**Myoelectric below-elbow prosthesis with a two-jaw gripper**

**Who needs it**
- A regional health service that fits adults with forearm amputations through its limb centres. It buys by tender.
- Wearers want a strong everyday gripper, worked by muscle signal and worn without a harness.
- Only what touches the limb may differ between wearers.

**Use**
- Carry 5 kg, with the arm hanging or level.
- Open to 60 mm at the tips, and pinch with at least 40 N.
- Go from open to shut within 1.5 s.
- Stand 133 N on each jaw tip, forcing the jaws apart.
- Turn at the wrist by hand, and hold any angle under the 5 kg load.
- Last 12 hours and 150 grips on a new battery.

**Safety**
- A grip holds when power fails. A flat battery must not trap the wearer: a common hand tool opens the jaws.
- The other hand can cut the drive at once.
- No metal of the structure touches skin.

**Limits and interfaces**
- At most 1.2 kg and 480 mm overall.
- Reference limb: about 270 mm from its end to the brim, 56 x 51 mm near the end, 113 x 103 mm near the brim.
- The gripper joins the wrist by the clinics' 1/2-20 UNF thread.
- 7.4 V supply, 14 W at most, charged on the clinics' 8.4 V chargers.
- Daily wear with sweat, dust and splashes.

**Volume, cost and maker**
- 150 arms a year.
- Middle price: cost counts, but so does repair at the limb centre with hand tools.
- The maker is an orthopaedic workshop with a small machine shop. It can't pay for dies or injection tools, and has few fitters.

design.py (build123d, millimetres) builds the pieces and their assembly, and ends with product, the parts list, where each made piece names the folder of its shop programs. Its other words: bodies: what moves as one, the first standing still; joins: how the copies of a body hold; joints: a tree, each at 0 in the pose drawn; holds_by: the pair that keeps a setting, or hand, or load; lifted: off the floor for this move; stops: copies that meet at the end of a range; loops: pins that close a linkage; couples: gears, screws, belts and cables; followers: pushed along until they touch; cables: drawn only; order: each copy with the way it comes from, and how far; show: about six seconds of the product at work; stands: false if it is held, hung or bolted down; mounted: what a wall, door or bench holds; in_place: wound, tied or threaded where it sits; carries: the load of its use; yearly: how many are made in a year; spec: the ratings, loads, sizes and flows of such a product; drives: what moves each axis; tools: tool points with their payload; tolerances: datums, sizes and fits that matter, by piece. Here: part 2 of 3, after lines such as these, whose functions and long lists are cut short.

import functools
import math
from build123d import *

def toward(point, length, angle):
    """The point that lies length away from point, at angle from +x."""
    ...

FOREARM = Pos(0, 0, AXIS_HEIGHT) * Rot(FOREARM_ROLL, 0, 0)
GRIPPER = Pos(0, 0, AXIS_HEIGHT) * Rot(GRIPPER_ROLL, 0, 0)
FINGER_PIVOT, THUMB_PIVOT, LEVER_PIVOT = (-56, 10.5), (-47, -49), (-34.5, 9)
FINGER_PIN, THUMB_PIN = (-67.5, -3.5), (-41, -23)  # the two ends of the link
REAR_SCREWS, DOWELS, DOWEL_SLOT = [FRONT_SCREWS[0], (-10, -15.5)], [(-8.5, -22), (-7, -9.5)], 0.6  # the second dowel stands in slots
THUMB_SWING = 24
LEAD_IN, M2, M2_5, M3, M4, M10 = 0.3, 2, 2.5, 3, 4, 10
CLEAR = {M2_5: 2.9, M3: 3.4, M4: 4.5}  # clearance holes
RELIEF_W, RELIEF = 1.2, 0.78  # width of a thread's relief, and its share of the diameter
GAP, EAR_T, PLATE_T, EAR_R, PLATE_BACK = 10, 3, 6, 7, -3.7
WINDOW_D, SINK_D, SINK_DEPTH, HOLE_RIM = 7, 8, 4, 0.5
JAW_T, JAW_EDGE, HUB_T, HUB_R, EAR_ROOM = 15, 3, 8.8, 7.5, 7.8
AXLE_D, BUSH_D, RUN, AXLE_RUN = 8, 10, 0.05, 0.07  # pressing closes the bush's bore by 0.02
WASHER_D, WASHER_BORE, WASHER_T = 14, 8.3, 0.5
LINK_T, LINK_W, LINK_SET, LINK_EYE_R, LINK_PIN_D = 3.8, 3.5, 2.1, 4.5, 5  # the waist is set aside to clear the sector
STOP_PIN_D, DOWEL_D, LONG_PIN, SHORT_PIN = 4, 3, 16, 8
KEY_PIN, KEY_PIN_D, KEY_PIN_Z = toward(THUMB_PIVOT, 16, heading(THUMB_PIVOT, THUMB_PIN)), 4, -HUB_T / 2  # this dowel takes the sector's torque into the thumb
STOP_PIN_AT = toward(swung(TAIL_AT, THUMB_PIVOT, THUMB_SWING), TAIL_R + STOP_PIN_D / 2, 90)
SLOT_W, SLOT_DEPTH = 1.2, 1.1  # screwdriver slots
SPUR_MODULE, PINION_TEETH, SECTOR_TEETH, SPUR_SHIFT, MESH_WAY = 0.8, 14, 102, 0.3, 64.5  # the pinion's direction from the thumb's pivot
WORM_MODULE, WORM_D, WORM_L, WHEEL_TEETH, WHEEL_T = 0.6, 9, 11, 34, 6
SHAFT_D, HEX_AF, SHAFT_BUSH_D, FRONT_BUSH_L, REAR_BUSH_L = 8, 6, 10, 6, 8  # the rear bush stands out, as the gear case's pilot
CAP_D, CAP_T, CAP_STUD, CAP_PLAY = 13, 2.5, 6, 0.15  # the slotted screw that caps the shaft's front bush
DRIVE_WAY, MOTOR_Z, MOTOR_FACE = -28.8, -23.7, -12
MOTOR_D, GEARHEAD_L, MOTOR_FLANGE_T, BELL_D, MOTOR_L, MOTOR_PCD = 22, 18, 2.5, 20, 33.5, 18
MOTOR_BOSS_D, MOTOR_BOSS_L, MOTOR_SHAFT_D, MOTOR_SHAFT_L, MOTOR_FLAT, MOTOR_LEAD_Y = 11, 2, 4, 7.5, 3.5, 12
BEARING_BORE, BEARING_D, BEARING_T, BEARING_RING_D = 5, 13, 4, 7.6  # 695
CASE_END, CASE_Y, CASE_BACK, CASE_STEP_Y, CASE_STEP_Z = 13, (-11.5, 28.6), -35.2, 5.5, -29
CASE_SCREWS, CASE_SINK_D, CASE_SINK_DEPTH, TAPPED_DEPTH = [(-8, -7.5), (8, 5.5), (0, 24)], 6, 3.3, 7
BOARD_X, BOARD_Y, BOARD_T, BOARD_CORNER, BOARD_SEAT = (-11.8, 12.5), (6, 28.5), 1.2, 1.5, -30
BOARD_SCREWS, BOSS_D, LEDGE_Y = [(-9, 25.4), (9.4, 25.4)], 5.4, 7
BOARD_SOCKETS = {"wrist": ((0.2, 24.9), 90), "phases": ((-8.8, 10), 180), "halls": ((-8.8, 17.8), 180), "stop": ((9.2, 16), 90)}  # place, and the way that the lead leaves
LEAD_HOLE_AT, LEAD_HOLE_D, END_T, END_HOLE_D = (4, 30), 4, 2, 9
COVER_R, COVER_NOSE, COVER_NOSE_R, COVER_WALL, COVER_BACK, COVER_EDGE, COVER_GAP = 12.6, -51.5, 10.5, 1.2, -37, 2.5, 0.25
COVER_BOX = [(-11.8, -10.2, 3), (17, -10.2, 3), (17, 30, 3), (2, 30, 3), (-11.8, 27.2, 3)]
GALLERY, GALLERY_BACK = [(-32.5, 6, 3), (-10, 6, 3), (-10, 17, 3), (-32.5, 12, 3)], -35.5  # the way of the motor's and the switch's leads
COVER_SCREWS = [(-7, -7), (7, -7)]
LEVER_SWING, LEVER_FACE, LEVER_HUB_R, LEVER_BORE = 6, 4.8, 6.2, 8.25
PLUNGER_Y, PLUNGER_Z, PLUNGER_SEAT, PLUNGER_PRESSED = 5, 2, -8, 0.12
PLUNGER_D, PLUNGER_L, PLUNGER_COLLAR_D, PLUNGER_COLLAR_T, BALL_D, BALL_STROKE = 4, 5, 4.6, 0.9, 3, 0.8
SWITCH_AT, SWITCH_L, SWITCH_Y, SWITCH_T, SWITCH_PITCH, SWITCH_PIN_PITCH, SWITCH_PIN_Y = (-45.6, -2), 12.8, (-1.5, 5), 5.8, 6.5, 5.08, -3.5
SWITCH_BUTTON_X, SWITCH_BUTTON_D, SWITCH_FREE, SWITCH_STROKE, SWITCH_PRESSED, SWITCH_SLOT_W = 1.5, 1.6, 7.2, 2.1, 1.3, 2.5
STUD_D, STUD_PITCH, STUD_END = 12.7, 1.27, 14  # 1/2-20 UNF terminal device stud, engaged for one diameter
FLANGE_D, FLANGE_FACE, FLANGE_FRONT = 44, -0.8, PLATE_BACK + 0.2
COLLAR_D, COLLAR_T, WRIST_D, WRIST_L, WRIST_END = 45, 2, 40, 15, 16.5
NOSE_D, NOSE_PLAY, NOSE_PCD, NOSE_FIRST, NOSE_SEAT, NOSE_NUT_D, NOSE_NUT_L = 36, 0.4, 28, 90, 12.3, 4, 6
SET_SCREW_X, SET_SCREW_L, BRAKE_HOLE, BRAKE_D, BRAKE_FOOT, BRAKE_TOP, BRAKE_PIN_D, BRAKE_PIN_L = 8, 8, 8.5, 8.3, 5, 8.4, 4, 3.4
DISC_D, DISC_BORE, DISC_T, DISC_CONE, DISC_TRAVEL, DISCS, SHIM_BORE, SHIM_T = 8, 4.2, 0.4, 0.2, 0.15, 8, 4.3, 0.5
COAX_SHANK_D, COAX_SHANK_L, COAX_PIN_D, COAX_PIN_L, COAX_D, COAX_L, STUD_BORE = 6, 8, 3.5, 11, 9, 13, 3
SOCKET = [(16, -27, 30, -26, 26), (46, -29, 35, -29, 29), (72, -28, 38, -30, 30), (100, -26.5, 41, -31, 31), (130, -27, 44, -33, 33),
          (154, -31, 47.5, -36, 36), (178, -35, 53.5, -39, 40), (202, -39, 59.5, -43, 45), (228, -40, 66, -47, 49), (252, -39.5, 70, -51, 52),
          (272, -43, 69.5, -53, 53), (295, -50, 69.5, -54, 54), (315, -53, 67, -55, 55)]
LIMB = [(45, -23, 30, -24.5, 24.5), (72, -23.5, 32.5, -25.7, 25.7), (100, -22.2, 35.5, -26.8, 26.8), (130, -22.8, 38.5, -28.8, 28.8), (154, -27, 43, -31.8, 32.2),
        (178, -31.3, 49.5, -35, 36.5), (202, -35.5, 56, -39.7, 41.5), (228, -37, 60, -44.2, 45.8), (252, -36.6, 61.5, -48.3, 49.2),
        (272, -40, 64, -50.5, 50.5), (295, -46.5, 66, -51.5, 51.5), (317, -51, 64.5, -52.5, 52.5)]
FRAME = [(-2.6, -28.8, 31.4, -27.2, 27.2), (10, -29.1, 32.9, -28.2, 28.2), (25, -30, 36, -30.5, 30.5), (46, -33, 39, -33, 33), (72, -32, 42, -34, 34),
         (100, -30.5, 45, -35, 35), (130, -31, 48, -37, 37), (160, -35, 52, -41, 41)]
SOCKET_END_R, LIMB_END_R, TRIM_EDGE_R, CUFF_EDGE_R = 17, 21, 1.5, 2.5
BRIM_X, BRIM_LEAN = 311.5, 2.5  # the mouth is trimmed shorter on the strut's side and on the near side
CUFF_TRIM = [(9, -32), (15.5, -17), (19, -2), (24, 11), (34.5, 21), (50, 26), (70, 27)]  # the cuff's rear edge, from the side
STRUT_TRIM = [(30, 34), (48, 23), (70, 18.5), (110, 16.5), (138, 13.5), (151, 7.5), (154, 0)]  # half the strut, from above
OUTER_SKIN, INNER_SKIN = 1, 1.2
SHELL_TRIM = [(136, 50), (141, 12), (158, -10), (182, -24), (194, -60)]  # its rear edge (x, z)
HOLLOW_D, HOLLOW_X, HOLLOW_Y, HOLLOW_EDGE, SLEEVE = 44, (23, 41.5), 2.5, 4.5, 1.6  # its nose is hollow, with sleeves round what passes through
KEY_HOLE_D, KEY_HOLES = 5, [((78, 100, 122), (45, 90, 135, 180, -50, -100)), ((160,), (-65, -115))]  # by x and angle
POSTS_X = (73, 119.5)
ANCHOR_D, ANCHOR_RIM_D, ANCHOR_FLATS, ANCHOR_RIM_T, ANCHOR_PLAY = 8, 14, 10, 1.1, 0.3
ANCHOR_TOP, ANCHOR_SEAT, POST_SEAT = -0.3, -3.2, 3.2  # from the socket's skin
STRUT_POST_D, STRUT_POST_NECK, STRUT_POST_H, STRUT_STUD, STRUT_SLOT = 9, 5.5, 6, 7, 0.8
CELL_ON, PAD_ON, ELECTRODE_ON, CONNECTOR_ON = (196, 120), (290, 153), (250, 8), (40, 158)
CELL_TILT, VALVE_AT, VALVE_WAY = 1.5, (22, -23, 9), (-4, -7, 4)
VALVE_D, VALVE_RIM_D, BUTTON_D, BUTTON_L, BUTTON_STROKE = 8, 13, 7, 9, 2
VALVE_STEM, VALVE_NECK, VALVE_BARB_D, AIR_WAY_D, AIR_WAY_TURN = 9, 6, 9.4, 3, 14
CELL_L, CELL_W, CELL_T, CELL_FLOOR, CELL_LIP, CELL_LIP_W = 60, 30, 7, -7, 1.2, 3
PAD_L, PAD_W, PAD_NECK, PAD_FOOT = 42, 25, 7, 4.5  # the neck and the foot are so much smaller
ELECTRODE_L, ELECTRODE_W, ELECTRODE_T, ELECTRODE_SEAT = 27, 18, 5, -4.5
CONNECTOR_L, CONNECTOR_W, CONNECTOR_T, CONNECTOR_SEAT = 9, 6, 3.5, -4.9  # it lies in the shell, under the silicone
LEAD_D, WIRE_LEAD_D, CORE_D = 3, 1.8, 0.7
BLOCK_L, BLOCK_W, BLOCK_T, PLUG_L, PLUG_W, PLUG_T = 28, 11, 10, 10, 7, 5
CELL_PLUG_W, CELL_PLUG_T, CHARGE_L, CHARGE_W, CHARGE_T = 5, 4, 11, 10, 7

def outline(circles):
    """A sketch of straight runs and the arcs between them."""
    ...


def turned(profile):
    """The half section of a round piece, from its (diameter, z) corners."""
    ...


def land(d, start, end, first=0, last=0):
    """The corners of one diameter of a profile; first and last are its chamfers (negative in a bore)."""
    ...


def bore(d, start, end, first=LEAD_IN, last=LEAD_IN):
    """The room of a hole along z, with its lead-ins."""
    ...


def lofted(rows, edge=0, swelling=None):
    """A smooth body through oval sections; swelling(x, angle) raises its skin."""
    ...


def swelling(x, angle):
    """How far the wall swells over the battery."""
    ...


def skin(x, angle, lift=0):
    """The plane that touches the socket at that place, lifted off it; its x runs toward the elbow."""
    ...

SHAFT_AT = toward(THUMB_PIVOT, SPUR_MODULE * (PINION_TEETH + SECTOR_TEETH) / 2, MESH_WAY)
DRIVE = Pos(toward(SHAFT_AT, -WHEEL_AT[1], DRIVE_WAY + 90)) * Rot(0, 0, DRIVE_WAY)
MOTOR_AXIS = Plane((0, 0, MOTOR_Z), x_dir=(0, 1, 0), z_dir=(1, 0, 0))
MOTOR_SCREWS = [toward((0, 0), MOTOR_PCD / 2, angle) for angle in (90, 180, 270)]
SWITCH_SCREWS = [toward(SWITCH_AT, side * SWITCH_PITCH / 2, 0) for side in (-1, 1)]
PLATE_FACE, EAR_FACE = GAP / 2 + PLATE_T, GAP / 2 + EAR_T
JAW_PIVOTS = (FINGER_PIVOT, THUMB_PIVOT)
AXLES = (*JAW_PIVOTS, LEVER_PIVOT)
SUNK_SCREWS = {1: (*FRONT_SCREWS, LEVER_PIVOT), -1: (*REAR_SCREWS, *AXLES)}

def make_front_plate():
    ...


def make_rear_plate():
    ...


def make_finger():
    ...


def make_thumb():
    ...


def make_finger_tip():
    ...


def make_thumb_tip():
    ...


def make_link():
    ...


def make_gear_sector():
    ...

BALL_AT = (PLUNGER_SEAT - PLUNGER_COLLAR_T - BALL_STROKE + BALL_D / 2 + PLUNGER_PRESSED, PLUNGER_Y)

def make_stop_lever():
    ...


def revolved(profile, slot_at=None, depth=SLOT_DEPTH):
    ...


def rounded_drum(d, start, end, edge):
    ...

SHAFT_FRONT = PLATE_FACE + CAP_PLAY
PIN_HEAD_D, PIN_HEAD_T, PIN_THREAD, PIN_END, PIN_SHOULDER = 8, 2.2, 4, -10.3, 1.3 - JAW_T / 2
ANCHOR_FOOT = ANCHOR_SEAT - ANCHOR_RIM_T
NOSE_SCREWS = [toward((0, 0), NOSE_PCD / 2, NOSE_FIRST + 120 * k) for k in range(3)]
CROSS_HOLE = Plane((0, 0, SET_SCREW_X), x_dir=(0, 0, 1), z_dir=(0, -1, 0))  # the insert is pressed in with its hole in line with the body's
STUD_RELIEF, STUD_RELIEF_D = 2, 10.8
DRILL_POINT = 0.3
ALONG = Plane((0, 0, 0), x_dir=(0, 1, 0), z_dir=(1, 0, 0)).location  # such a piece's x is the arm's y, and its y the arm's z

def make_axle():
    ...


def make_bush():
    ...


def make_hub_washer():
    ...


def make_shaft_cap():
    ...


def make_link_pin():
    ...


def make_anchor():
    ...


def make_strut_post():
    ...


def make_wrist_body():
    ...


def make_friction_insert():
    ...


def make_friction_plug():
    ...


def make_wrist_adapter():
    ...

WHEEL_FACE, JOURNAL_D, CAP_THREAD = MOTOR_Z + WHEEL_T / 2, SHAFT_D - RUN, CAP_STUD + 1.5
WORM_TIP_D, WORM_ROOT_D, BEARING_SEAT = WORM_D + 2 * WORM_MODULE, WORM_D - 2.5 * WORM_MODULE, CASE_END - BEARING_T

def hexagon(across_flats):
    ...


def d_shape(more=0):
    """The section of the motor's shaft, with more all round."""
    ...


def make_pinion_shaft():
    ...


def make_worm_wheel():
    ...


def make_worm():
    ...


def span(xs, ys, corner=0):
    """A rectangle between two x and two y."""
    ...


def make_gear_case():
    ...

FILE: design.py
COVER_RIM = -PLATE_FACE - COVER_GAP


def end_plate_outline():
    low, high, back, front = COVER_BOX[1][1] - COVER_BOX[1][2], COVER_BOX[2][1] + COVER_BOX[2][2], COVER_BACK - MOTOR_Z, COVER_RIM - MOTOR_Z
    return outline([(low + COVER_EDGE, back + COVER_EDGE, COVER_EDGE), (high - COVER_EDGE, back + COVER_EDGE, COVER_EDGE), (high - 1, front - 1, 1), (low + 1, front - 1, 1)])


def make_end_plate():
    with BuildPart() as part:
        extrude(end_plate_outline(), END_T, dir=(0, 0, 1))
        Hole(END_HOLE_D / 2)  # a key in the worm's screw winds the jaws open without current
        with Locations(*MOTOR_SCREWS):
            Hole(CLEAR[M2_5] / 2)
    return part.part


KEY_CAP_D, KEY_CAP_T, KEY_CAP_FOOT, KEY_CAP_PRESS = 12, 4, 1.5, 0.1
KEY_CAP_ROOM_D, KEY_CAP_ROOM = 7.6, 0.6  # it is hollow, to clear the screw that turns with the worm
KEY_CAP = [*land(END_HOLE_D + KEY_CAP_PRESS, -KEY_CAP_FOOT, 0, LEAD_IN), *land(KEY_CAP_D, 0, KEY_CAP_T, 0, 0.5), (0, KEY_CAP_T),
           (0, KEY_CAP_ROOM), *land(KEY_CAP_ROOM_D, KEY_CAP_ROOM, -KEY_CAP_FOOT)]


def make_key_cap():
    """It closes the key's hole in the end plate, and fingers can pull it off."""
    return revolved(KEY_CAP)


def cover_tube(less):
    """The round part of the cover, thinner by less."""
    with BuildPart() as part:
        add(prism(MOTOR_AXIS, disc(2 * (COVER_R - less)), COVER_NOSE + less, MOTOR_FACE))
        fillet(part.edges().sort_by(Axis.X)[0], COVER_NOSE_R - less)
    return part.part


def make_drive_cover():
    with BuildPart() as part:
        add(cover_tube(0))
        for circles, back in ((COVER_BOX, COVER_BACK), (GALLERY, GALLERY_BACK)):
            with BuildPart(mode=Mode.PRIVATE) as box:
                add(prism(Plane.XY, outline(circles), back, COVER_RIM))
                fillet(box.edges().group_by(Axis.Z)[0], COVER_EDGE)
            add(box.part)
        add(cover_tube(COVER_WALL), mode=Mode.SUBTRACT)
        for circles, floor in ((COVER_BOX, CASE_BACK), (GALLERY, GALLERY_BACK + 1.6)):
            add(prism(Plane.XY, outline([(x, y, r - COVER_WALL) for x, y, r in circles]), floor, -PLATE_FACE), mode=Mode.SUBTRACT)
        split(bisect_by=Plane.YZ.offset(CASE_END - COVER_GAP), keep=Keep.BOTTOM)
        with Locations(*COVER_SCREWS):
            add(bore(CLEAR[M2_5], COVER_BACK, CASE_BACK, 0, 0), mode=Mode.SUBTRACT)
    return part.part


def make_controller():
    """The bare board. It lies with its parts toward the cover, so its y runs against the drive's."""
    with BuildPart() as part:
        extrude(span(BOARD_X, (-BOARD_Y[1], -BOARD_Y[0]), BOARD_CORNER), BOARD_T)
        with Locations(*[(x, -y) for x, y in BOARD_SCREWS]):
            Hole(2.7 / 2)
    return part.part


# ---- Forearm
CELL = Plane(skin(*CELL_ON, CELL_FLOOR).location * Rot(0, CELL_TILT, 0))
ELECTRODE, CONNECTOR = skin(*ELECTRODE_ON, ELECTRODE_SEAT), skin(*CONNECTOR_ON, CONNECTOR_SEAT)
VALVE, ELBOW = Plane(VALVE_AT, z_dir=VALVE_WAY), skin(*PAD_ON, 0.6)
BRIM = Plane((BRIM_X, 0, 0), z_dir=(*toward((0, 0), -1, BRIM_LEAN), -math.tan(math.radians(BRIM_LEAN))))
POSTS = [skin(x, 0) for x in POSTS_X]
PAD_WALL, PAD_FOOT_T = 2.2, 1.2
SOFT_GRIP, SQUEEZE = 0.8, 0.4  # the socket holds by suction: its holes are so much too small, and its wall so much too thick under each flange
# Where each lead passes through the silicone, from within to the skin
CELL_LEAD = [CELL.from_local_coords((-CELL_L / 2, -10, CELL_T / 2 - 0.5)), skin(158, 139, swelling(158, 139) + 0.7).origin]
CHARGE_LEAD = [CELL.from_local_coords((10, -CELL_W / 2, CELL_T / 2)), skin(205, 158, swelling(205, 158) + 0.8).origin]
ELECTRODE_LEAD = [ELECTRODE.from_local_coords(p) for p in ((-ELECTRODE_L / 2, -3, -2.2), (-ELECTRODE_L / 2 - 7.5, -5, 4.5))]
HAND_LEADS = [[CONNECTOR.from_local_coords((CONNECTOR_L / 2 + x, side * 1.3, z)) for x, z in ((0, 1.4), (6, 5.2))] for side in (-1, 1)]
WRIST_LEAD = [CONNECTOR.from_local_coords((-CONNECTOR_L / 2 - 1.5, 0, 1.6)), Vector(36, -14, 12)]  # from the connector into the nose's hollow
AIR_WAY = Plane(VALVE.offset(-AIR_WAY_TURN).origin, z_dir=(1, 0, 0))  # from the valve's passage to the limb's end


def lead_way(lead, d):
    inner, outer = lead
    return Plane(outer, z_dir=outer - inner).offset(3), d - SQUEEZE, (outer - inner).length + 3.5


# Deep holes are cut after the cure: the valve's seat and passage, and the ways that seal and grip the leads
PIERCED = [(VALVE, VALVE_D - SOFT_GRIP, VALVE_STEM + 1), (VALVE, AIR_WAY_D, AIR_WAY_TURN), *(lead_way(lead, LEAD_D) for lead in (ELECTRODE_LEAD, CHARGE_LEAD)),
           *(lead_way(lead, WIRE_LEAD_D) for lead in (CELL_LEAD, *HAND_LEADS))]


def prism(plane, shape, start, end):
    """A sketch carried along a plane's normal from start to end."""
    with BuildPart() as part:
        extrude(plane.offset(start) * shape, end - start, dir=plane.z_dir)
    return part.part


def disc(d):
    with BuildSketch() as sketch:
        Circle(d / 2)
    return sketch.sketch


def rounded(length, width, radius):
    with BuildSketch() as sketch:
        RectangleRounded(length, width, radius)
    return sketch.sketch


def ellipse(less):
    """The elbow pad's outline, smaller by less each way."""
    with BuildSketch() as sketch:
        Ellipse((PAD_L - less) / 2, (PAD_W - less) / 2)
    return sketch.sketch


def grown(rows, by):
    return [(x, y0 - by, y1 + by, z0 - by, z1 + by) for x, y0, y1, z0, z1 in rows]


def anchor_room(foot=ANCHOR_FOOT):
    """What an anchor takes up in the shell, with its play."""
    with BuildPart() as room:
        add(prism(Plane.XY, disc(ANCHOR_RIM_D + ANCHOR_PLAY), foot, ANCHOR_SEAT))
        Box(2 * ANCHOR_RIM_D, ANCHOR_FLATS + ANCHOR_PLAY, 2 * ANCHOR_RIM_D, mode=Mode.INTERSECT)
        add(prism(Plane.XY, disc(ANCHOR_D + ANCHOR_PLAY), ANCHOR_SEAT, ANCHOR_TOP))
    return room.part


def valve_room(more=0):
    """The silicone round the valve and its air way, within the shell; with more all round."""
    with BuildPart() as room:
        add(prism(VALVE, disc(VALVE_D + 5 + 2 * more), -VALVE_STEM - 2 - more, 2))
        add(prism(VALVE, disc(AIR_WAY_D + 4 + 2 * more), -AIR_WAY_TURN - 3 - more, 0))
        add(prism(AIR_WAY, disc(AIR_WAY_D + 4.5 + 2 * more), -3.5 - more, 30))
    return room.part


@functools.cache
def shell_blank():
    """The shell, with its nose still solid."""
    with BuildPart() as part:
        add(lofted(grown([(SOCKET[0][0] + OUTER_SKIN, *SOCKET[0][1:]), *SOCKET[1:]], -OUTER_SKIN), SOCKET_END_R - OUTER_SKIN))
        with BuildSketch(Plane.XZ):
            with BuildLine():
                Spline(SHELL_TRIM)
                Polyline(SHELL_TRIM[-1], (330, SHELL_TRIM[-1][1]), (330, 70), (SHELL_TRIM[0][0], 70), SHELL_TRIM[0])
            make_face()
        extrude(amount=80, both=True, mode=Mode.SUBTRACT)
        with Locations(ALONG):
            add(revolved([(0, WRIST_L), *land(NOSE_D, WRIST_L, HOLLOW_X[0] + 2, 0.5), (0, HOLLOW_X[0] + 2)]))
        add(lofted(grown([(LIMB[0][0] - INNER_SKIN, *LIMB[0][1:]), *LIMB[1:]], INNER_SKIN), LIMB_END_R + INNER_SKIN), mode=Mode.SUBTRACT)
        add([prism(skin(x, angle), disc(KEY_HOLE_D), -8, 1) for xs, angles in KEY_HOLES for x in xs for angle in angles], mode=Mode.SUBTRACT)
        add(valve_room(), mode=Mode.SUBTRACT)
        add([at.location * anchor_room(-8) for at in POSTS], mode=Mode.SUBTRACT)
    return part.part


def make_socket_shell():
    coax_floor = WRIST_L + COAX_L
    with BuildPart() as hollow:
        with Locations(ALONG * Pos(HOLLOW_Y, 0)):
            add(rounded_drum(HOLLOW_D, *HOLLOW_X, HOLLOW_EDGE))
        add(valve_room(SLEEVE), mode=Mode.SUBTRACT)
        add(prism(Plane.YZ, disc(COAX_D + 2.5 * SLEEVE), WRIST_L, coax_floor + SLEEVE), mode=Mode.SUBTRACT)
    with BuildPart() as part:
        add(shell_blank())
        add(hollow.part, mode=Mode.SUBTRACT)
        with Locations(ALONG):
            add(bore(COAX_D + 0.3, WRIST_L, coax_floor, 0.5, 0), mode=Mode.SUBTRACT)
            add(bore(COAX_D - 3, coax_floor, coax_floor + SLEEVE, 0, 0), mode=Mode.SUBTRACT)
            with Locations(*NOSE_SCREWS):
                add(bore(NOSE_NUT_D, WRIST_L, WRIST_L + NOSE_NUT_L + 0.5, 0, 0), mode=Mode.SUBTRACT)
        add(prism(CONNECTOR, Pos(0.5, 0) * rounded(CONNECTOR_L + 8, CONNECTOR_W + 0.3, 1), 0, 6), mode=Mode.SUBTRACT)  # room for the leads at both ends
        way = WRIST_LEAD[1] - WRIST_LEAD[0]
        add(prism(Plane(WRIST_LEAD[0], z_dir=way), disc(STUD_BORE), 0, way.length), mode=Mode.SUBTRACT)
    return part.part


@functools.cache
def socket_insert():
    """The shell as the silicone is moulded round it: its openings are stopped, and a plug stands on each anchor."""
    with BuildPart() as part:
        add(shell_blank())
        for at in POSTS:
            add(at.location * anchor_room())
            add(prism(at, disc(ANCHOR_D + ANCHOR_PLAY), ANCHOR_TOP, 4))
    return part.part


@functools.cache
def socket_outside():
    """The socket as a solid, with all that the mould's halves form."""
    with BuildPart() as part:
        add(lofted(SOCKET, SOCKET_END_R, swelling))
        split(bisect_by=BRIM)
        add(prism(ELBOW, ellipse(-2), -5, 0))
        add(prism(VALVE, disc(VALVE_RIM_D + 1), -10, 0))
    return part.part


@functools.cache
def socket_room():
    """The limb model, with the air way and the pockets that open toward the skin."""
    with BuildPart() as part:
        add(lofted(LIMB, LIMB_END_R))
        for height, longer, wider in ((-CELL_LIP, 4, 10), (4, 36, 24)):  # a flat for the battery's lip
            with BuildSketch(CELL.offset(height)):
                RectangleRounded(CELL_L + longer, CELL_W + wider, 4)
        loft(mode=Mode.SUBTRACT)
        add(prism(CELL, rounded(CELL_L - 2 * CELL_LIP_W, CELL_W - 2 * CELL_LIP_W, 3), -8, 0))
        add(prism(CELL, rounded(CELL_L, CELL_W, 2), 0, CELL_T))
        add(prism(AIR_WAY, disc(AIR_WAY_D + 1), -2, 30))
        add(prism(ELECTRODE, rounded(ELECTRODE_L - SOFT_GRIP, ELECTRODE_W - SOFT_GRIP, 3), -12, 0))
        add(prism(ELBOW, ellipse(PAD_FOOT - 0.4), -9, -PAD_WALL - SQUEEZE))
        add(prism(ELBOW, ellipse(PAD_NECK + SOFT_GRIP), -PAD_WALL - 1, 0))
    return part.part


def make_socket():
    with BuildPart() as part:
        add(socket_outside())
        add(socket_room(), mode=Mode.SUBTRACT)
        for mouth, d, depth in PIERCED:
            add(mouth.location * revolved([(0, -depth - DRILL_POINT * d), *land(d, -depth, 1), (0, 1)]), mode=Mode.SUBTRACT)
        add(socket_insert(), mode=Mode.SUBTRACT)
    return part.part


def frame_trim():
    """All that is cut from the frame's sleeve, to leave cuff and strut."""
    with BuildPart() as waste:
        with BuildSketch():  # the cuff runs on into the strut
            with BuildLine():
                Spline(CUFF_TRIM)
                Polyline(CUFF_TRIM[-1], (170, CUFF_TRIM[-1][1]), (170, -50), (CUFF_TRIM[0][0], -50), CUFF_TRIM[0])
            make_face()
        extrude(amount=50, both=True)
        with BuildSketch(Plane.XZ):
            with BuildLine():
                Spline(*STRUT_TRIM, *[(x, -z) for x, z in STRUT_TRIM[-2::-1]])
                x, z = STRUT_TRIM[0]
                Polyline((x, z), (x, 55), (175, 55), (175, -55), (x, -55), (x, -z))
            make_face()
        extrude(amount=60, both=True)
    return waste.part


def make_frame():
    with BuildPart() as part:
        add(lofted(FRAME))
        add(frame_trim(), mode=Mode.SUBTRACT)
        outer = part.faces().filter_by(GeomType.BSPLINE).sort_by(SortBy.AREA)[-1]
        fillet([edge for edge in outer.edges() if edge.bounding_box().min.X > 0], TRIM_EDGE_R)
        fillet(part.faces().sort_by(Axis.X)[0].edges(), CUFF_EDGE_R)
        add(lofted(SOCKET, SOCKET_END_R), mode=Mode.SUBTRACT)
        with Locations(ALONG):  # the wrist body's bed, with room for the adhesive; the cuff stands over the gripper's flange
            add(bore(COLLAR_D + 0.5, FRAME[0][0], COLLAR_T, last=0), mode=Mode.SUBTRACT)
            add(bore(WRIST_D + 0.5, COLLAR_T, WRIST_L + 7, 0.5, 0), mode=Mode.SUBTRACT)
        add(prism(Plane((SET_SCREW_X, 0, 0), z_dir=(0, 0, -1)), disc(M10 + 0.6), 0, 35), mode=Mode.SUBTRACT)
        for at in POSTS:  # a flat pad bears on each anchor
            add(prism(at, disc(ANCHOR_D), ANCHOR_TOP, 1))
            add(prism(at, disc(CLEAR[M4]), -2, 6), mode=Mode.SUBTRACT)
            add(prism(at, disc(STRUT_POST_D + 0.6), POST_SEAT, 6), mode=Mode.SUBTRACT)
    return part.part


def make_elbow_pad():
    with BuildPart() as part:
        extrude(ellipse(0), 2.6)
        fillet(part.faces().sort_by(Axis.Z)[-1].edges(), 1.4)
        extrude(Plane.XY.offset(1.8) * (ellipse(5.5) - ellipse(8.5)), 1, mode=Mode.SUBTRACT)  # the groove inside the rim
        extrude(ellipse(PAD_NECK), -PAD_WALL)
        extrude(Plane.XY.offset(-PAD_WALL) * ellipse(PAD_FOOT), -PAD_FOOT_T)
    return part.part


# ---- Bought parts
def screw(d, length, head_d, head_h, edge):
    with BuildPart() as part:
        revolve(turned([(0, -length), *land(d, -length, 0, 0.11 * d), *land(head_d, 0, head_h), (0, head_h)]), Axis.Z)
        fillet(part.faces().sort_by(Axis.Z)[-1].edges(), edge)
    return part.part


# Head's diameter and height, key, and the round of the head's edge
CAP_HEADS = {M2: (3.8, 2, 1.5, 0.2), M2_5: (4.5, 2.5, 2, 0.25), M3: (5.5, 3, 2.5, 0.3), M4: (7, 4, 3, 0.4)}  # ISO 4762
BUTTON_HEADS = {M2_5: (4.7, 1.4, 1.5, 1.15), M3: (5.7, 1.65, 2, 1.4)}  # ISO 7380


def make_socket_screw(heads, d, length):
    head_d, head_h, key, edge = heads[d]
    with BuildPart() as part:
        add(screw(d, length, head_d, head_h, edge))
        extrude(Plane.XY.offset(head_h) * hexagon(key), -0.55 * head_h, mode=Mode.SUBTRACT)
    return part.part


def make_pivot_screw():
    """ISO 1580 M4 x 6"""
    with BuildPart() as part:
        add(screw(4, 6, 8, 2.4, 1.2))
        with Locations((0, 0, 2.4)):
            Box(10, SLOT_W, 2 * SLOT_DEPTH, mode=Mode.SUBTRACT)
    return part.part


def make_set_screw():
    """ISO 4026 M10 x 8"""
    with BuildPart() as part:
        revolve(turned([(0, -SET_SCREW_L), *land(M10, -SET_SCREW_L, 0, 0.6), (0, 0)]), Axis.Z)
        with BuildSketch():
            RegularPolygon(2.5, 6, major_radius=False)
        extrude(amount=-3, mode=Mode.SUBTRACT)
    return part.part


def make_dowel(d, length):
    """ISO 2338"""
    return revolved([(0, 0), *land(d, 0, length, d / 10, d / 10), (0, length)])


def make_ring(outside, inside, length, edge=0):
    """A washer, a bearing's ring, a plain bush or a threaded insert."""
    return revolved([*land(outside, 0, length, edge, edge), *land(inside, length, 0)])


def make_link_nut():
    """ISO 4035 M4"""
    with BuildPart() as part:
        add(make_ring(8.1, M4, 2, 0.45))
        extrude(hexagon(7), 2, mode=Mode.INTERSECT)
    return part.part


def make_motor():
    """Its face is on z = 0: gearhead, stator flange with the leads' boss, and the rotor's bell."""
    flange = -GEARHEAD_L - MOTOR_FLANGE_T
    with BuildPart() as part:
        add(revolved([(0, -MOTOR_L), *land(BELL_D, -MOTOR_L, flange, 1.5), *land(MOTOR_D, flange, 0, 0, LEAD_IN), *land(MOTOR_BOSS_D - 0.03, 0, MOTOR_BOSS_L, 0, LEAD_IN),
                      *land(MOTOR_SHAFT_D + RUN, MOTOR_BOSS_L, -4), (0, -4)]))
        add(prism(Plane.XY, span((BELL_D / 2 - 1, MOTOR_LEAD_Y + 1.2), (-3, 3)), flange, -GEARHEAD_L))
        with Locations(*MOTOR_SCREWS):
            Hole(M2_5 / 2, 4.5)
    return part.part


def make_motor_shaft():
    with BuildPart() as part:
        add(prism(Plane.XY, disc(MOTOR_SHAFT_D - 0.03), -3.9, MOTOR_BOSS_L))
        add(prism(Plane.XY, d_shape(-0.015), MOTOR_BOSS_L, MOTOR_SHAFT_L))
    return part.part


def make_stop_switch():
    """It lies on z = 0, and its three pins are bent down."""
    with BuildPart() as part:
        extrude(span((-SWITCH_L / 2, SWITCH_L / 2), SWITCH_Y, 0.4), SWITCH_T)
        with GridLocations(SWITCH_PITCH, 0, 2, 1):
            Hole(M2 / 2 + 0.05)
        add(prism(SWITCH_BUTTON, disc(SWITCH_BUTTON_D + 0.1), 2, SWITCH_Y[1]), mode=Mode.SUBTRACT)
        with GridLocations(SWITCH_PIN_PITCH, 0, 3, 1):
            add(prism(Plane.XY, span((-0.45, 0.45), (SWITCH_PIN_Y, SWITCH_Y[0])), SWITCH_T / 2 - 0.25, SWITCH_T / 2 + 0.25))
            add(prism(Plane.XY, span((-0.45, 0.45), (SWITCH_PIN_Y - 0.25, SWITCH_PIN_Y + 0.25)), -2, SWITCH_T / 2 + 0.25))
    return part.part


SWITCH_BUTTON = Plane((SWITCH_BUTTON_X, 0, SWITCH_T / 2), z_dir=(0, 1, 0))


def make_switch_button():
    return rounded_drum(SWITCH_BUTTON_D, 4.2, SWITCH_FREE, 0.3)


def make_coax_plug():
    return revolved([(0, -COAX_SHANK_L), *land(COAX_SHANK_D + 0.03, -COAX_SHANK_L, 0, LEAD_IN), *land(COAX_PIN_D, 0, COAX_PIN_L, 0, 0.8), (0, COAX_PIN_L)])


def make_coax_socket():
    return revolved([*land(COAX_D, 0, COAX_L, 0, LEAD_IN), (0, COAX_L), (0, COAX_PIN_L + 0.5), *land(COAX_PIN_D + RUN, COAX_PIN_L + 0.5, 0, 0, -0.5)])


def make_disc_spring():
    """DIN 2093 A 8, unloaded"""
    return revolved([(DISC_D, 0), (DISC_D, DISC_T), (DISC_BORE, DISC_CONE + DISC_T), (DISC_BORE, DISC_CONE)])


def make_spring_washer():
    """ISO 7092 M4"""
    return revolved([*land(DISC_D, 0, SHIM_T), *land(SHIM_BORE, SHIM_T, 0)])


def make_plunger_body():
    """Its collar stands on z = 0."""
    end = PLUNGER_COLLAR_T - PLUNGER_L
    return revolved([(0, end), *land(PLUNGER_D, end, 0, LEAD_IN), *land(PLUNGER_COLLAR_D, 0, PLUNGER_COLLAR_T, 0, LEAD_IN),
                     *land(BALL_D - 0.2, PLUNGER_COLLAR_T, PLUNGER_COLLAR_T - 0.1), *land(BALL_D + 0.1, PLUNGER_COLLAR_T - 0.1, end + 0.4), (0, end + 0.4)])


def make_plunger_ball():
    with BuildPart() as part:
        Sphere(BALL_D / 2)
    return part.part


VALVE_RIM_T, VALVE_BORE = 2.5, 4


def make_valve_body():
    return revolved([(VALVE_D - 1, -VALVE_STEM), (VALVE_BARB_D, -VALVE_NECK), *land(VALVE_D, -VALVE_NECK, 0),
                     *land(VALVE_RIM_D, 0, VALVE_RIM_T, 0, 0.8), *land(VALVE_BORE + 0.2, VALVE_RIM_T, -VALVE_STEM + 2),
                     *land(2.5, -VALVE_STEM + 2, -VALVE_STEM)])


def make_valve_button():
    foot, top = VALVE_RIM_T + BUTTON_STROKE, VALVE_RIM_T + BUTTON_STROKE + BUTTON_L
    with BuildPart() as part:
        revolve(turned([(0, -4), *land(VALVE_BORE, -4, foot), *land(BUTTON_D, foot, top), (0, top)]), Axis.Z)
        fillet(part.faces().sort_by(Axis.Z)[-1].edges(), 1.8)
    return part.part


def slab(length, width, corner, start, end, edge=0.5):
    with BuildPart() as part:
        add(prism(Plane.XY, rounded(length, width, corner), start, end))
        fillet(part.edges().filter_by(Plane.XY), edge)
    return part.part


def make_battery():
    return slab(CELL_L, CELL_W, 2, 0, CELL_T)


def make_electrode():
    with BuildPart() as part:
        add(slab(ELECTRODE_L, ELECTRODE_W, 3, -ELECTRODE_T, 0))
        with Locations((0, 0, -ELECTRODE_T)), GridLocations(9, 0, 3, 1):  # its three contacts
            Box(4, 12, 1)
    return part.part


def make_lead_connector():
    return slab(CONNECTOR_L, CONNECTOR_W, 1, 0, CONNECTOR_T)


def make_charging_plug():
    with BuildPart() as part:
        Box(CHARGE_L, CHARGE_W, CHARGE_T)
        fillet(part.edges(), 1)
        with Locations(Plane.YZ.offset(CHARGE_L / 2)), GridLocations(2.5, 0, 3, 1):  # plus, thermistor and minus, shrouded
            Hole(0.7, 6)
    return part.part


PLUG_IN, PLUG_GRIP, SIDE_PLUG_L, SIDE_PLUG_W, BOOT_D = 2, 0.06, 11, 6, 5
SIDE_PLUG = Plane((2, BLOCK_W / 2 - 1.5, 0), x_dir=(1, 0, 0), z_dir=(0, 1, 0))


def make_switch_block():
    with BuildPart() as part:
        half, end = BLOCK_W / 2, PLUG_W / 2 + 0.8
        extrude(outline([(BLOCK_L / 2 - 1, 1 - end, 1), (BLOCK_L / 2 - 1, end - 1, 1), (7, half - 3, 3), (-3, half - 3, 3), (1 - BLOCK_L / 2, end - 1, 1),
                         (1 - BLOCK_L / 2, 1 - end, 1), (0, 8 - half - 1, 8)]), BLOCK_T / 2, both=True)
        chamfer(part.edges().filter_by(Plane.XY), 0.6)
        for side, width, thickness in ((1, CELL_PLUG_W, CELL_PLUG_T), (-1, PLUG_W, PLUG_T)):  # neither plug fits the other's socket
            with Locations((side * BLOCK_L / 2, 0)):
                Box(2 * PLUG_IN, width - PLUG_GRIP, thickness - PLUG_GRIP, mode=Mode.SUBTRACT)
        add(prism(SIDE_PLUG, rounded(SIDE_PLUG_L - PLUG_GRIP, SIDE_PLUG_W - PLUG_GRIP, 2.8), 0, 3), mode=Mode.SUBTRACT)
        with Locations((0, -half - 1, 0)):  # the slide of the switch
            Box(4, 2, 3)
    return part.part


def make_end_plug(width=PLUG_W, thickness=PLUG_T):
    with BuildPart() as part:
        Box(PLUG_L, width, thickness, align=(Align.MIN, Align.CENTER, Align.CENTER))
        chamfer(part.faces().sort_by(Axis.X)[-1].edges(), 0.6)
    return part.part


def make_cell_plug():
    return make_end_plug(CELL_PLUG_W, CELL_PLUG_T)


def make_side_plug():
    with BuildPart() as part:
        add(prism(Plane.XY, rounded(SIDE_PLUG_L, SIDE_PLUG_W, 2.8), 0, 2.5))
        add(prism(Plane.XY, disc(BOOT_D), 2, 4))
    return part.part


# ---- Places
def spot(frame, point):
    return list((frame * Pos(point)).position)


def way(frame, direction):
    return list((frame * Pos(direction)).position - frame.position)


def front(point, z):
    return GRIPPER * Pos(*point, z)


def behind(point, z):
    return GRIPPER * Pos(*point, -z) * Rot(180, 0, 0)


BLOCK_FOOT, BLOCK_WAY = Vector(138.5, -58, 3.1), Vector(19.5, 30, 26).normalized()
BLOCK = Plane(BLOCK_FOOT + BLOCK_WAY * (BLOCK_L / 2 + PLUG_L - PLUG_IN), x_dir=BLOCK_WAY, z_dir=BLOCK_WAY.cross(Vector(-1, -0.3, 1.1))).location
CHARGING_PLUG = Pos(265, -154.5, CHARGE_T / 2) * Rot(0, 0, -58)
BRAKE_PLACE = FOREARM * ALONG * CROSS_HOLE.location
DISC_FOOT = BRAKE_TOP + SHIM_T
SET_SCREW_TIP = DISC_FOOT + DISCS * DISC_T + DISC_CONE - DISC_TRAVEL
PLUNGER = GRIPPER * Plane((PLUNGER_SEAT, PLUNGER_Y, PLUNGER_Z), z_dir=(-1, 0, 0)).location
BEHIND, FLIP = GRIPPER * DRIVE, Rot(180, 0, 0)
DRIVE_AXIS, SWITCH = BEHIND * MOTOR_AXIS.location, front(SWITCH_AT, -GAP / 2)
SHAFT_TURN = MESH_WAY - 180  # a tooth of the pinion stands in the sector's gap, and the worm is turned to suit the wheel
SHAFT_PLACE, WORM_PLACE = front(SHAFT_AT, 0) * Rot(0, 0, SHAFT_TURN), DRIVE_AXIS * Rot(0, 0, WHEEL_TEETH * (SHAFT_TURN - DRIVE_WAY + 90))
SHAFT_ENDS, END_WASHER_T = (SHAFT_PLACE * Pos(0, 0, WHEEL_FACE - WHEEL_T) * FLIP, WORM_PLACE * Pos(0, 0, CASE_END)), 0.5
SMALL_SCREWS = [*((at, BOARD_SEAT - BOARD_T) for at in BOARD_SCREWS), *((at, COVER_BACK) for at in COVER_SCREWS)]

if __name__ == "__main__":
    axle, bush, washer, anchor, post, dowel = make_axle(), make_bush(), make_hub_washer(), make_anchor(), make_strut_post(), make_dowel(DOWEL_D, LONG_PIN)
    pivot_screw, disc_spring, end_washer, nose_nut = make_pivot_screw(), make_disc_spring(), make_ring(7, 3.2, END_WASHER_T), make_ring(NOSE_NUT_D, M3, -NOSE_NUT_L)
    plate_screw, case_screw, motor_screw, switch_screw = [make_socket_screw(CAP_HEADS, *size) for size in ((M4, 6), (M3, 8), (M2_5, 30), (M2, 10))]
    end_screw, small_screw = [make_socket_screw(BUTTON_HEADS, d, 6) for d in (M3, M2_5)]
    assembly = Compound(children=[
        FOREARM * make_socket(),  # Socket-1
        FOREARM * make_socket_shell(),  # Socket shell-1
        FOREARM * make_frame(),  # Frame-1
        *[FOREARM * at.location * anchor for at in POSTS],  # Anchor
        *[FOREARM * at.offset(POST_SEAT).location * post for at in POSTS],  # Strut post
        FOREARM * ELBOW.location * make_elbow_pad(),  # Elbow pad-1
        FOREARM * VALVE.location * make_valve_body(),  # Valve body-1
        FOREARM * VALVE.location * make_valve_button(),  # Valve button-1
        FOREARM * CELL.location * make_battery(),  # Battery-1
        FOREARM * ELECTRODE.location * make_electrode(),  # Electrode-1
        FOREARM * CONNECTOR.location * make_lead_connector(),  # Lead connector-1
        FOREARM * ALONG * Pos(0, 0, WRIST_L) * make_coax_socket(),  # Coaxial socket-1
        *[FOREARM * ALONG * Pos(*at, WRIST_L) * FLIP * nose_nut for at in NOSE_SCREWS],  # Nose nut
        *[FOREARM * ALONG * Pos(*at, NOSE_SEAT) * FLIP * case_screw for at in NOSE_SCREWS],  # Nose screw
        BLOCK * make_switch_block(),  # Switch block-1
        BLOCK * Pos(BLOCK_L / 2 - PLUG_IN, 0, 0) * make_cell_plug(),  # Cell plug-1
        BLOCK * Rot(0, 0, 180) * Pos(BLOCK_L / 2 - PLUG_IN, 0, 0) * make_end_plug(),  # End plug-1
        CHARGING_PLUG * make_charging_plug(),  # Charging plug-1
        BLOCK * SIDE_PLUG.location * make_side_plug(),  # Side plug-1
        FOREARM * ALONG * make_wrist_body(),  # Wrist body-1
        FOREARM * ALONG * make_friction_insert(),  # Friction insert-1
        BRAKE_PLACE * make_friction_plug(),  # Friction plug-1
        BRAKE_PLACE * Pos(0, 0, BRAKE_TOP) * make_spring_washer(),  # Spring washer-1
        *[BRAKE_PLACE * Pos(0, 0, DISC_FOOT + k * DISC_T) * disc_spring for k in range(DISCS)],  # Disc spring
        BRAKE_PLACE * Pos(0, 0, SET_SCREW_TIP + SET_SCREW_L) * make_set_screw(),  # Set screw-1
        GRIPPER * ALONG * make_wrist_adapter(),  # Wrist adapter-1
        GRIPPER * ALONG * Pos(0, 0, STUD_END) * make_coax_plug(),  # Coaxial plug-1
        GRIPPER * make_front_plate(),  # Front plate-1
        GRIPPER * make_rear_plate(),  # Rear plate-1
        *[front(at, -LONG_PIN / 2) * dowel for at in DOWELS],  # Plate dowel

        front(STOP_PIN_AT, -LONG_PIN / 2) * make_dowel(STOP_PIN_D, LONG_PIN),  # Stop pin-1
        *[front(at, 0) * axle for at in AXLES],  # Axle
        *[front(at, EAR_FACE) * pivot_screw for at in JAW_PIVOTS],  # Pivot screw
        *[side(at, PLATE_FACE - SINK_DEPTH) * plate_screw for side, sign in ((front, 1), (behind, -1)) for at in SUNK_SCREWS[sign]],  # Plate screw
        *[side(at, GAP / 2 - WASHER_T) * washer for side in (front, behind) for at in (*JAW_PIVOTS, SHAFT_AT)],  # Hub washer
        *[front(at, 0) * bush for at in JAW_PIVOTS],  # Bush
        GRIPPER * make_finger(),  # Finger-1
        GRIPPER * make_finger_tip(),  # Finger tip-1
        front(FINGER_PIN, 0) * Rot(0, 0, 20) * make_link_pin(),  # Link pin-1
        behind(FINGER_PIN, JAW_T / 2) * make_link_nut(),  # Link nut-1
        GRIPPER * make_link(),  # Link-1
        GRIPPER * make_thumb(),  # Thumb-1
        GRIPPER * make_thumb_tip(),  # Thumb tip-1
        GRIPPER * make_gear_sector(),  # Gear sector-1
        front(THUMB_PIN, -SHORT_PIN / 2) * make_dowel(LINK_PIN_D, SHORT_PIN),  # Link dowel-1
        front(KEY_PIN, KEY_PIN_Z) * make_dowel(KEY_PIN_D, SHORT_PIN),  # Sector dowel-1
        SHAFT_PLACE * make_pinion_shaft(),  # Pinion shaft-1
        front(SHAFT_AT, SHAFT_FRONT) * Rot(0, 0, 45) * make_shaft_cap(),  # Shaft cap-1
        front(SHAFT_AT, GAP / 2) * make_ring(SHAFT_BUSH_D, SHAFT_D, FRONT_BUSH_L, LEAD_IN),  # Front bush-1
        behind(SHAFT_AT, GAP / 2) * make_ring(SHAFT_BUSH_D, SHAFT_D, REAR_BUSH_L, LEAD_IN),  # Rear bush-1
        SHAFT_PLACE * Pos(0, 0, MOTOR_Z) * make_worm_wheel(),  # Worm wheel-1
        WORM_PLACE * make_worm(),  # Worm-1
        *[end * end_washer for end in SHAFT_ENDS],  # End washer
        *[end * Pos(0, 0, END_WASHER_T) * end_screw for end in SHAFT_ENDS],  # End screw
        DRIVE_AXIS * Pos(0, 0, BEARING_SEAT) * make_ring(BEARING_RING_D, BEARING_BORE, BEARING_T),  # Inner ring-1
        DRIVE_AXIS * Pos(0, 0, BEARING_SEAT) * make_ring(BEARING_D, BEARING_RING_D + 0.2, BEARING_T, LEAD_IN),  # Outer ring-1
        DRIVE_AXIS * Pos(0, 0, MOTOR_FACE) * make_motor(),  # Motor-1
        WORM_PLACE * Pos(0, 0, MOTOR_FACE) * make_motor_shaft(),  # Motor shaft-1
        BEHIND * make_gear_case(),  # Gear case-1
        *[BEHIND * Pos(*at, -GAP / 2 - CASE_SINK_DEPTH) * case_screw for at in CASE_SCREWS],  # Case screw
        DRIVE_AXIS * Pos(0, 0, CASE_END) * make_end_plate(),  # End plate-1
        DRIVE_AXIS * Pos(0, 0, CASE_END + END_T) * make_key_cap(),  # Key cap-1
        *[DRIVE_AXIS * Pos(*at, CASE_END + END_T) * motor_screw for at in MOTOR_SCREWS],  # Motor screw
        BEHIND * Pos(0, 0, BOARD_SEAT) * FLIP * make_controller(),  # Controller-1
        BEHIND * make_drive_cover(),  # Drive cover-1
        *[BEHIND * Pos(*at, z) * FLIP * small_screw for at, z in SMALL_SCREWS],  # Small screw
        GRIPPER * make_stop_lever(),  # Stop lever-1
        SWITCH * make_stop_switch(),  # Stop switch-1
        SWITCH * SWITCH_BUTTON.offset(-SWITCH_PRESSED).location * make_switch_button(),  # Switch button-1
        *[front(at, SWITCH_T - GAP / 2) * switch_screw for at in SWITCH_SCREWS],  # Switch screw
        PLUNGER * make_plunger_body(),  # Plunger body-1
        front(BALL_AT, PLUNGER_Z) * make_plunger_ball(),  # Plunger ball-1
    ])


# ---- Product
def made(name, material, finish, **more):
    return {name: {"folder": name.lower().replace(" ", "_"), "material": material, "finish": finish, **more}}


def bought(name, sold_as, finish, **more):
    return {name: {"bought": sold_as, "finish": finish, **more}}


def threads(male, d, pitch, start, end):
    return [{"male": male, "d": d, "pitch": pitch, "from": [0, 0, start], "to": [0, 0, end]}]


def copies(name, first, last):
    return [f"{name}-{k}" for k in range(first, last + 1)]


def hinge(name, on, moves, at, **more):
    return {"name": name, "type": "hinge", "on": on, "moves": moves, "at": spot(GRIPPER, at), "axis": UP, **more}


def put(names, source=None, travel=30, **more):
    return {"put": names.split(", ") if isinstance(names, str) else names, **({"from": source, "travel": travel} if source else {}), **more}


def through(body, frame, *points):
    return [[body, spot(frame, point)] for point in points]


def on_skin(lift, *places):
    return through("forearm", FOREARM, *[skin(x, angle, lift + swelling(x, angle)).origin for x, angle in places])


def from_inside(copy, plane, depth):
    """Through the socket's mouth, then out against its wall."""
    return {"put": [copy], "path": [way(FOREARM, plane.z_dir * -depth), [340 - plane.origin.X, 0, 0]]}


UP, DOWN, FORWARD, BACK, FAR = way(GRIPPER, (0, 0, 1)), way(GRIPPER, (0, 0, -1)), [-1, 0, 0], [1, 0, 0], way(FOREARM, (0, 0, -1))
ALLOY, STAINLESS, A2, HARD = "aluminium 7075-T6", "stainless steel 303", "stainless steel 304", "stainless steel 420"
BUSH_STRIP = "mild steel strip with sintered bronze and PTFE lining"
GOLD, BLACK, STEEL = "#d8940c anodised aluminium", "#151517 anodised aluminium", "stainless steel"
VALVE_SOLD_AS = "push-button air valve for suction sockets, 8 mm stem, spring return"
PLUNGER_SOLD_AS = "press-in ball plunger GN 614, 4 mm, stainless, 2.5 to 6 N"
MOTOR_SOLD_AS = "flat brushless planetary gear motor 22 mm with Hall sensors, 7.4 V, 6.6:1, 820 rpm, 0.1 N m at 1.3 A, 0.15 N m peak at 1.9 A"
SWITCH_SOLD_AS = "long-travel subminiature microswitch 12.8 x 6.5 x 5.8, 1.3 mm overtravel, 3 A 12 V DC, right-angle pins"
WORM_WAY, MOTOR_WAY = way(DRIVE_AXIS, (0, 0, 1)), way(DRIVE_AXIS, (0, 0, -1))
END_PLUG_WAY = [*through("forearm", BLOCK, (-BLOCK_L / 2 - PLUG_L + PLUG_IN + 1, 0)), *through("forearm", Pos(), (132, -58, 2), (130, -51, 7), (133.5, -42, 16))]
OVER_BOARD, MOTOR_LEAD_X = BOARD_SEAT - BOARD_T - 1, MOTOR_FACE - GEARHEAD_L


def out_of_wall(lead):
    """From a lead's end within the wall to just over the skin."""
    inner, outer = lead
    return through("forearm", FOREARM, inner, outer, outer + (outer - inner).normalized() * 2)


def cores(route):
    """Three PTFE-insulated wires of AWG 28, as the board's plugs take them, that run side by side."""
    shifts = [[CORE_D / math.sqrt(2) * ((axis == core) - 1 / 3) for axis in range(3)] for core in range(3)]
    return [{"d": CORE_D, "finish": f"{colour} plastic", "through": [[body, list(Vector(at) + Vector(shift))] for body, at in route]}
            for colour, shift in zip(("red", "black", "blue"), shifts)]


def to_socket(name, *points):
    """Along places of the drive's frame into one of the board's sockets."""
    at, out = BOARD_SOCKETS[name]
    return through("gripper", BEHIND, *points, *[(*toward(at, along, out), OVER_BOARD) for along in (3.6, 1.5)])


def from_switch(pin, side):
    """From one of the stop switch's pins, down its slot and along the gallery."""
    x, y = SWITCH_AT[0] + pin * SWITCH_PIN_PITCH, SWITCH_AT[1] + SWITCH_PIN_Y
    return [*through("gripper", GRIPPER, (x, y, -GAP / 2 - 2), (x, y, -PLATE_FACE - 0.5)),
            *to_socket("stop", (-16 + side, 12, -16), (-15 + side, 14, -27), (-11, 14 + side, -34), (0, 19 + side, -34), (7, 22 + side, -34))]


product = {
    "name": "Myoelectric below-elbow prosthesis with two-jaw gripper",
    "yearly": 150,
    "pieces": {
        **made("Socket", "silicone", "translucent white silicone"),
        **made("Socket shell", "PA12", "white plastic"),
        **made("Frame", "PA12", "glossy black paint"),
        **made("Elbow pad", "PA12", "#b06e3c plastic"),
        **made("Anchor", "stainless steel 316", STEEL),
        **made("Strut post", STAINLESS, STEEL, threads=threads(True, M4, 0.7, -STRUT_STUD, -RELIEF_W)),
        **made("Wrist body", "aluminium 6061-T6", BLACK),
        **made("Friction insert", "phosphor bronze", "bronze", threads=threads(False, STUD_D, STUD_PITCH, 0, WRIST_L)),
        **made("Friction plug", "acetal (POM)", "white plastic"),
        **made("Wrist adapter", "titanium grade 2", "titanium", threads=threads(True, STUD_D, STUD_PITCH, FLANGE_FACE + STUD_RELIEF, STUD_END)),
        **made("Front plate", ALLOY, GOLD),
        **made("Rear plate", ALLOY, GOLD),
        **made("Finger", ALLOY, GOLD),
        **made("Thumb", ALLOY, GOLD),
        **made("Finger tip", "rubber NBR", "#8c9488 rubber"),  # both tips are of 40 Shore A
        **made("Thumb tip", "rubber NBR", "#8c9488 rubber"),
        **made("Axle", STAINLESS, STEEL),
        **made("Bush", "brass C360", "brass"),
        **made("Hub washer", "acetal (POM)", "white plastic"),
        **made("Link", HARD, "blackened steel"),
        **made("Link pin", STAINLESS, STEEL, threads=threads(True, PIN_THREAD, 0.7, PIN_END, PIN_SHOULDER - RELIEF_W)),
        **made("Gear sector", HARD, STEEL),
        **made("Pinion shaft", HARD, STEEL, threads=threads(False, M4, 0.7, SHAFT_FRONT, SHAFT_FRONT - CAP_THREAD)),
        **made("Shaft cap", STAINLESS, STEEL, threads=threads(True, M4, 0.7, -CAP_STUD, -RELIEF_W)),
        **made("Worm wheel", "bronze CuAl10Ni5Fe4", "bronze"),
        **made("Worm", HARD, STEEL),
        **made("Gear case", "aluminium 6061-T6", BLACK),
        **made("End plate", "aluminium 5052-H32", BLACK),
        **made("Key cap", "rubber NBR", "#151517 rubber"),
        **made("Drive cover", "PA12", "#151517 plastic"),
        **made("Stop lever", "PA12", "#1b1f26 plastic"),
        **made("Controller", "FR4", "green"),
        # Screws and dowels are stainless. Screws, posts, cap and nut take removable threadlocker, and the gears are greased
        **bought("Plate screw", "ISO4762 M4x6", "blackened steel", material=A2),
        **bought("Pivot screw", "ISO1580 M4x6 slotted pan head screw, A2", STEEL, material=A2, grams=1.4, threads=threads(True, 4, 0.7, 0, -6)),
        **bought("Nose screw", "ISO4762 M3x8", STEEL, material=A2),
        **bought("Case screw", "ISO4762 M3x8", STEEL, material=A2),
        **bought("Motor screw", "ISO4762 M2.5x30", STEEL, material=A2),
        **bought("Switch screw", "ISO4762 M2x10", STEEL, material=A2),
        **bought("End screw", "ISO7380 M3x6", STEEL, material=A2),
        **bought("Small screw", "ISO7380 M2.5x6", STEEL, material=A2),
        **bought("End washer", "ISO7089 M3", STEEL, material=A2),
        **bought("Link nut", "ISO4035 M4", STEEL, material=A2),
        **bought("Nose nut", "INSERT M3x6", "brass"),
        **bought("Set screw", "ISO4026 M10x8", STEEL),
        **bought("Disc spring", "disc spring DIN 2093 A, 8 x 4.2 x 0.4, 210 N", STEEL, material="stainless spring steel 301", grams=0.11, flexible=True),
        **bought("Spring washer", "small plain washer ISO 7092 M4, 4.3 x 8 x 0.5, 300 HV", STEEL, material=A2, grams=0.14),
        **bought("Plate dowel", "ISO2338 3x16", STEEL),
        **bought("Stop pin", "ISO2338 4x16", STEEL),
        **bought("Link dowel", "ISO2338 5x8", STEEL),
        **bought("Sector dowel", "ISO2338 4x8", STEEL),
        **bought("Front bush", "wrapped composite bush 8 x 10 x 6", "tin-plated steel", material=BUSH_STRIP, grams=1.3),
        **bought("Rear bush", "wrapped composite bush 8 x 10 x 8", "tin-plated steel", material=BUSH_STRIP, grams=1.7),
        **bought("Inner ring", "BEARING 695", STEEL),
        **bought("Outer ring", "BEARING 695", STEEL),
        **bought("Plunger body", PLUNGER_SOLD_AS, STEEL, material=A2, grams=0.25),
        **bought("Plunger ball", PLUNGER_SOLD_AS, STEEL, material=HARD, grams=0.11),
        **bought("Valve body", VALVE_SOLD_AS, "white plastic", material="acetal (POM)", grams=1),
        **bought("Valve button", VALVE_SOLD_AS, "white plastic", material="acetal (POM)", grams=0.7),
        **bought("Motor", MOTOR_SOLD_AS, STEEL, material="steel", grams=69,
                 threads=[{"male": False, "d": M2_5, "pitch": 0.45, "from": [*at, 0], "to": [*at, -4.5]} for at in MOTOR_SCREWS]),
        **bought("Motor shaft", MOTOR_SOLD_AS, STEEL, material="steel", grams=1.1),
        **bought("Stop switch", SWITCH_SOLD_AS, "black plastic", material="pbt", grams=0.5),
        **bought("Switch button", SWITCH_SOLD_AS, "red plastic", material="pbt", grams=0.01),
        **bought("Coaxial plug", "3-pole coaxial slip ring plug for prosthetic wrists, 3 A", "gold", material="brass", grams=1.5),
        **bought("Coaxial socket", "3-pole coaxial slip ring socket for prosthetic wrists, 3 A", "black plastic", material="PA6", grams=1.5),
        **bought("Battery", "hard-cased lithium polymer battery, 2 cells, 7.4 V, 450 mAh, 3 A, with protection board, balancer and thermistor", "#dfb096 plastic", material="cells in an ABS case", grams=26),
        **bought("Electrode", "myoelectric electrode with amplifier, 5 to 9 V, 1 mA, signal 0 to 4.5 V", "grey plastic", material="ABS", grams=4.5),
        **bought("Lead connector", "potted 3-pole lead connector, 3 A", "#3c5a80 plastic", material="PA6", grams=0.3),
        **bought("Switch block", "connector block with on-off switch, 12 V 3 A", "black plastic", material="PA6", grams=4),
        **bought("Cell plug", "polarised 2-pole battery plug, 3 A", "#dcc8a8 plastic", material="PA6", grams=0.3),
        **bought("End plug", "keyed 3-pole cable plug, 3 A", "#dcc8a8 plastic", material="PA6", grams=0.5),
        **bought("Charging plug", "shrouded, keyed 3-pole charging plug, 1 A", "#cdb58e plastic", material="PA6", grams=0.9),
        **bought("Side plug", "keyed 3-pin electrode plug, 1 A", "#dcc8a8 plastic", material="PA6", grams=0.3),
    },
    "bodies": {
        "forearm": ["Socket-1", "Frame-1"],
        "gripper": ["Wrist adapter-1", "Coaxial plug-1", "Front plate-1", "Rear plate-1", "Stop pin-1", "Front bush-1", "Rear bush-1", "Plunger body-1", "Stop switch-1",
                    "Gear case-1", "Motor-1", "Outer ring-1", "End plate-1", "Key cap-1", "Controller-1", "Drive cover-1",
                    *[copy for name, count in (("Plate dowel", 2), ("Axle", 3), ("Pivot screw", 2), ("Plate screw", 8), ("Hub washer", 6), ("Case screw", 3),
                                               ("Motor screw", 3), ("Small screw", 4), ("Switch screw", 2)) for copy in copies(name, 1, count)]],
        "thumb": ["Thumb-1", "Thumb tip-1", "Bush-2", "Gear sector-1", "Link dowel-1", "Sector dowel-1"],
        "finger": ["Finger-1", "Finger tip-1", "Bush-1", "Link pin-1", "Link nut-1"],
        "link": ["Link-1"],
        "pinion": ["Pinion shaft-1", "Shaft cap-1", "Worm wheel-1", "End washer-1", "End screw-1"],
        "worm": ["Worm-1", "Motor shaft-1", "Inner ring-1", "End washer-2", "End screw-2"],
        "lever": ["Stop lever-1"],
        "ball": ["Plunger ball-1"],
        "contact": ["Switch button-1"],
        "button": ["Valve button-1"],
    },
    # In the socket, "snap" means buttoned under a soft lip, and "press" that the silicone stretches round the part
    "joins": [
        ["Wrist body-1", "Frame-1", "glue"], ["Friction insert-1", "Wrist body-1", "press"],
        ["Socket-1", "Socket shell-1", "overmould"], ["Lead connector-1", "Socket shell-1", "glue"], ["Coaxial socket-1", "Socket shell-1", "glue"],
        *[[nut, "Socket shell-1", "press"] for nut in copies("Nose nut", 1, 3)],
        ["Elbow pad-1", "Socket-1", "snap"], ["Battery-1", "Socket-1", "snap"], ["Valve body-1", "Socket-1", "press"], ["Electrode-1", "Socket-1", "press"],
        *[[plug, "Switch block-1", "press"] for plug in ("Cell plug-1", "End plug-1", "Side plug-1")],
        *[[part, "Wrist adapter-1", "press"] for part in ("Plate dowel-1", "Plate dowel-2", "Plunger body-1", "Coaxial plug-1")],
        ["Front bush-1", "Front plate-1", "press"], ["Rear bush-1", "Rear plate-1", "press"], ["Key cap-1", "End plate-1", "press"],
        ["Bush-1", "Finger-1", "press"], ["Finger tip-1", "Finger-1", "glue"], ["Thumb tip-1", "Thumb-1", "glue"],
        *[[pin, cheek, "press"] for pin in ("Bush-2", "Link dowel-1", "Sector dowel-1") for cheek in ("Thumb-1", "Gear sector-1")],
    ],
    "joints": [
        {"name": "wrist", "type": "screw", "on": "forearm", "moves": "gripper", "at": spot(GRIPPER, (0, 0)), "axis": BACK, "pitch": STUD_PITCH, "range": [-180, 180],
         "holds_by": ["Friction plug-1", "Wrist adapter-1"], "lifted": True},
        hinge("thumb", "gripper", "thumb", THUMB_PIVOT, range=[0, THUMB_SWING], lifted=True),
        hinge("finger", "gripper", "finger", FINGER_PIVOT),
        hinge("link", "thumb", "link", THUMB_PIN),
        hinge("pinion", "gripper", "pinion", SHAFT_AT),
        {"name": "worm", "type": "hinge", "on": "gripper", "moves": "worm", "at": spot(DRIVE_AXIS, (0, 0)), "axis": WORM_WAY},
        hinge("stop", "gripper", "lever", LEVER_PIVOT, range=[-LEVER_SWING, 0], holds_by=["Plunger ball-1", "Stop lever-1"]),
        {"name": "detent", "type": "slide", "on": "gripper", "moves": "ball", "at": spot(GRIPPER, (*BALL_AT, PLUNGER_Z)), "axis": BACK,
         "range": [-PLUNGER_PRESSED, BALL_STROKE - PLUNGER_PRESSED]},
        {"name": "contact", "type": "slide", "on": "gripper", "moves": "contact", "at": spot(SWITCH, SWITCH_BUTTON.offset(SWITCH_Y[1]).origin), "axis": way(SWITCH, (0, -1)),
         "range": [-SWITCH_PRESSED, SWITCH_STROKE - SWITCH_PRESSED]},
        # The valve's own spring shuts it again
        {"name": "valve", "type": "slide", "on": "forearm", "moves": "button", "at": spot(FOREARM, VALVE.origin), "axis": way(FOREARM, -VALVE.z_dir),
         "range": [0, BUTTON_STROKE], "holds_by": "hand"},
    ],
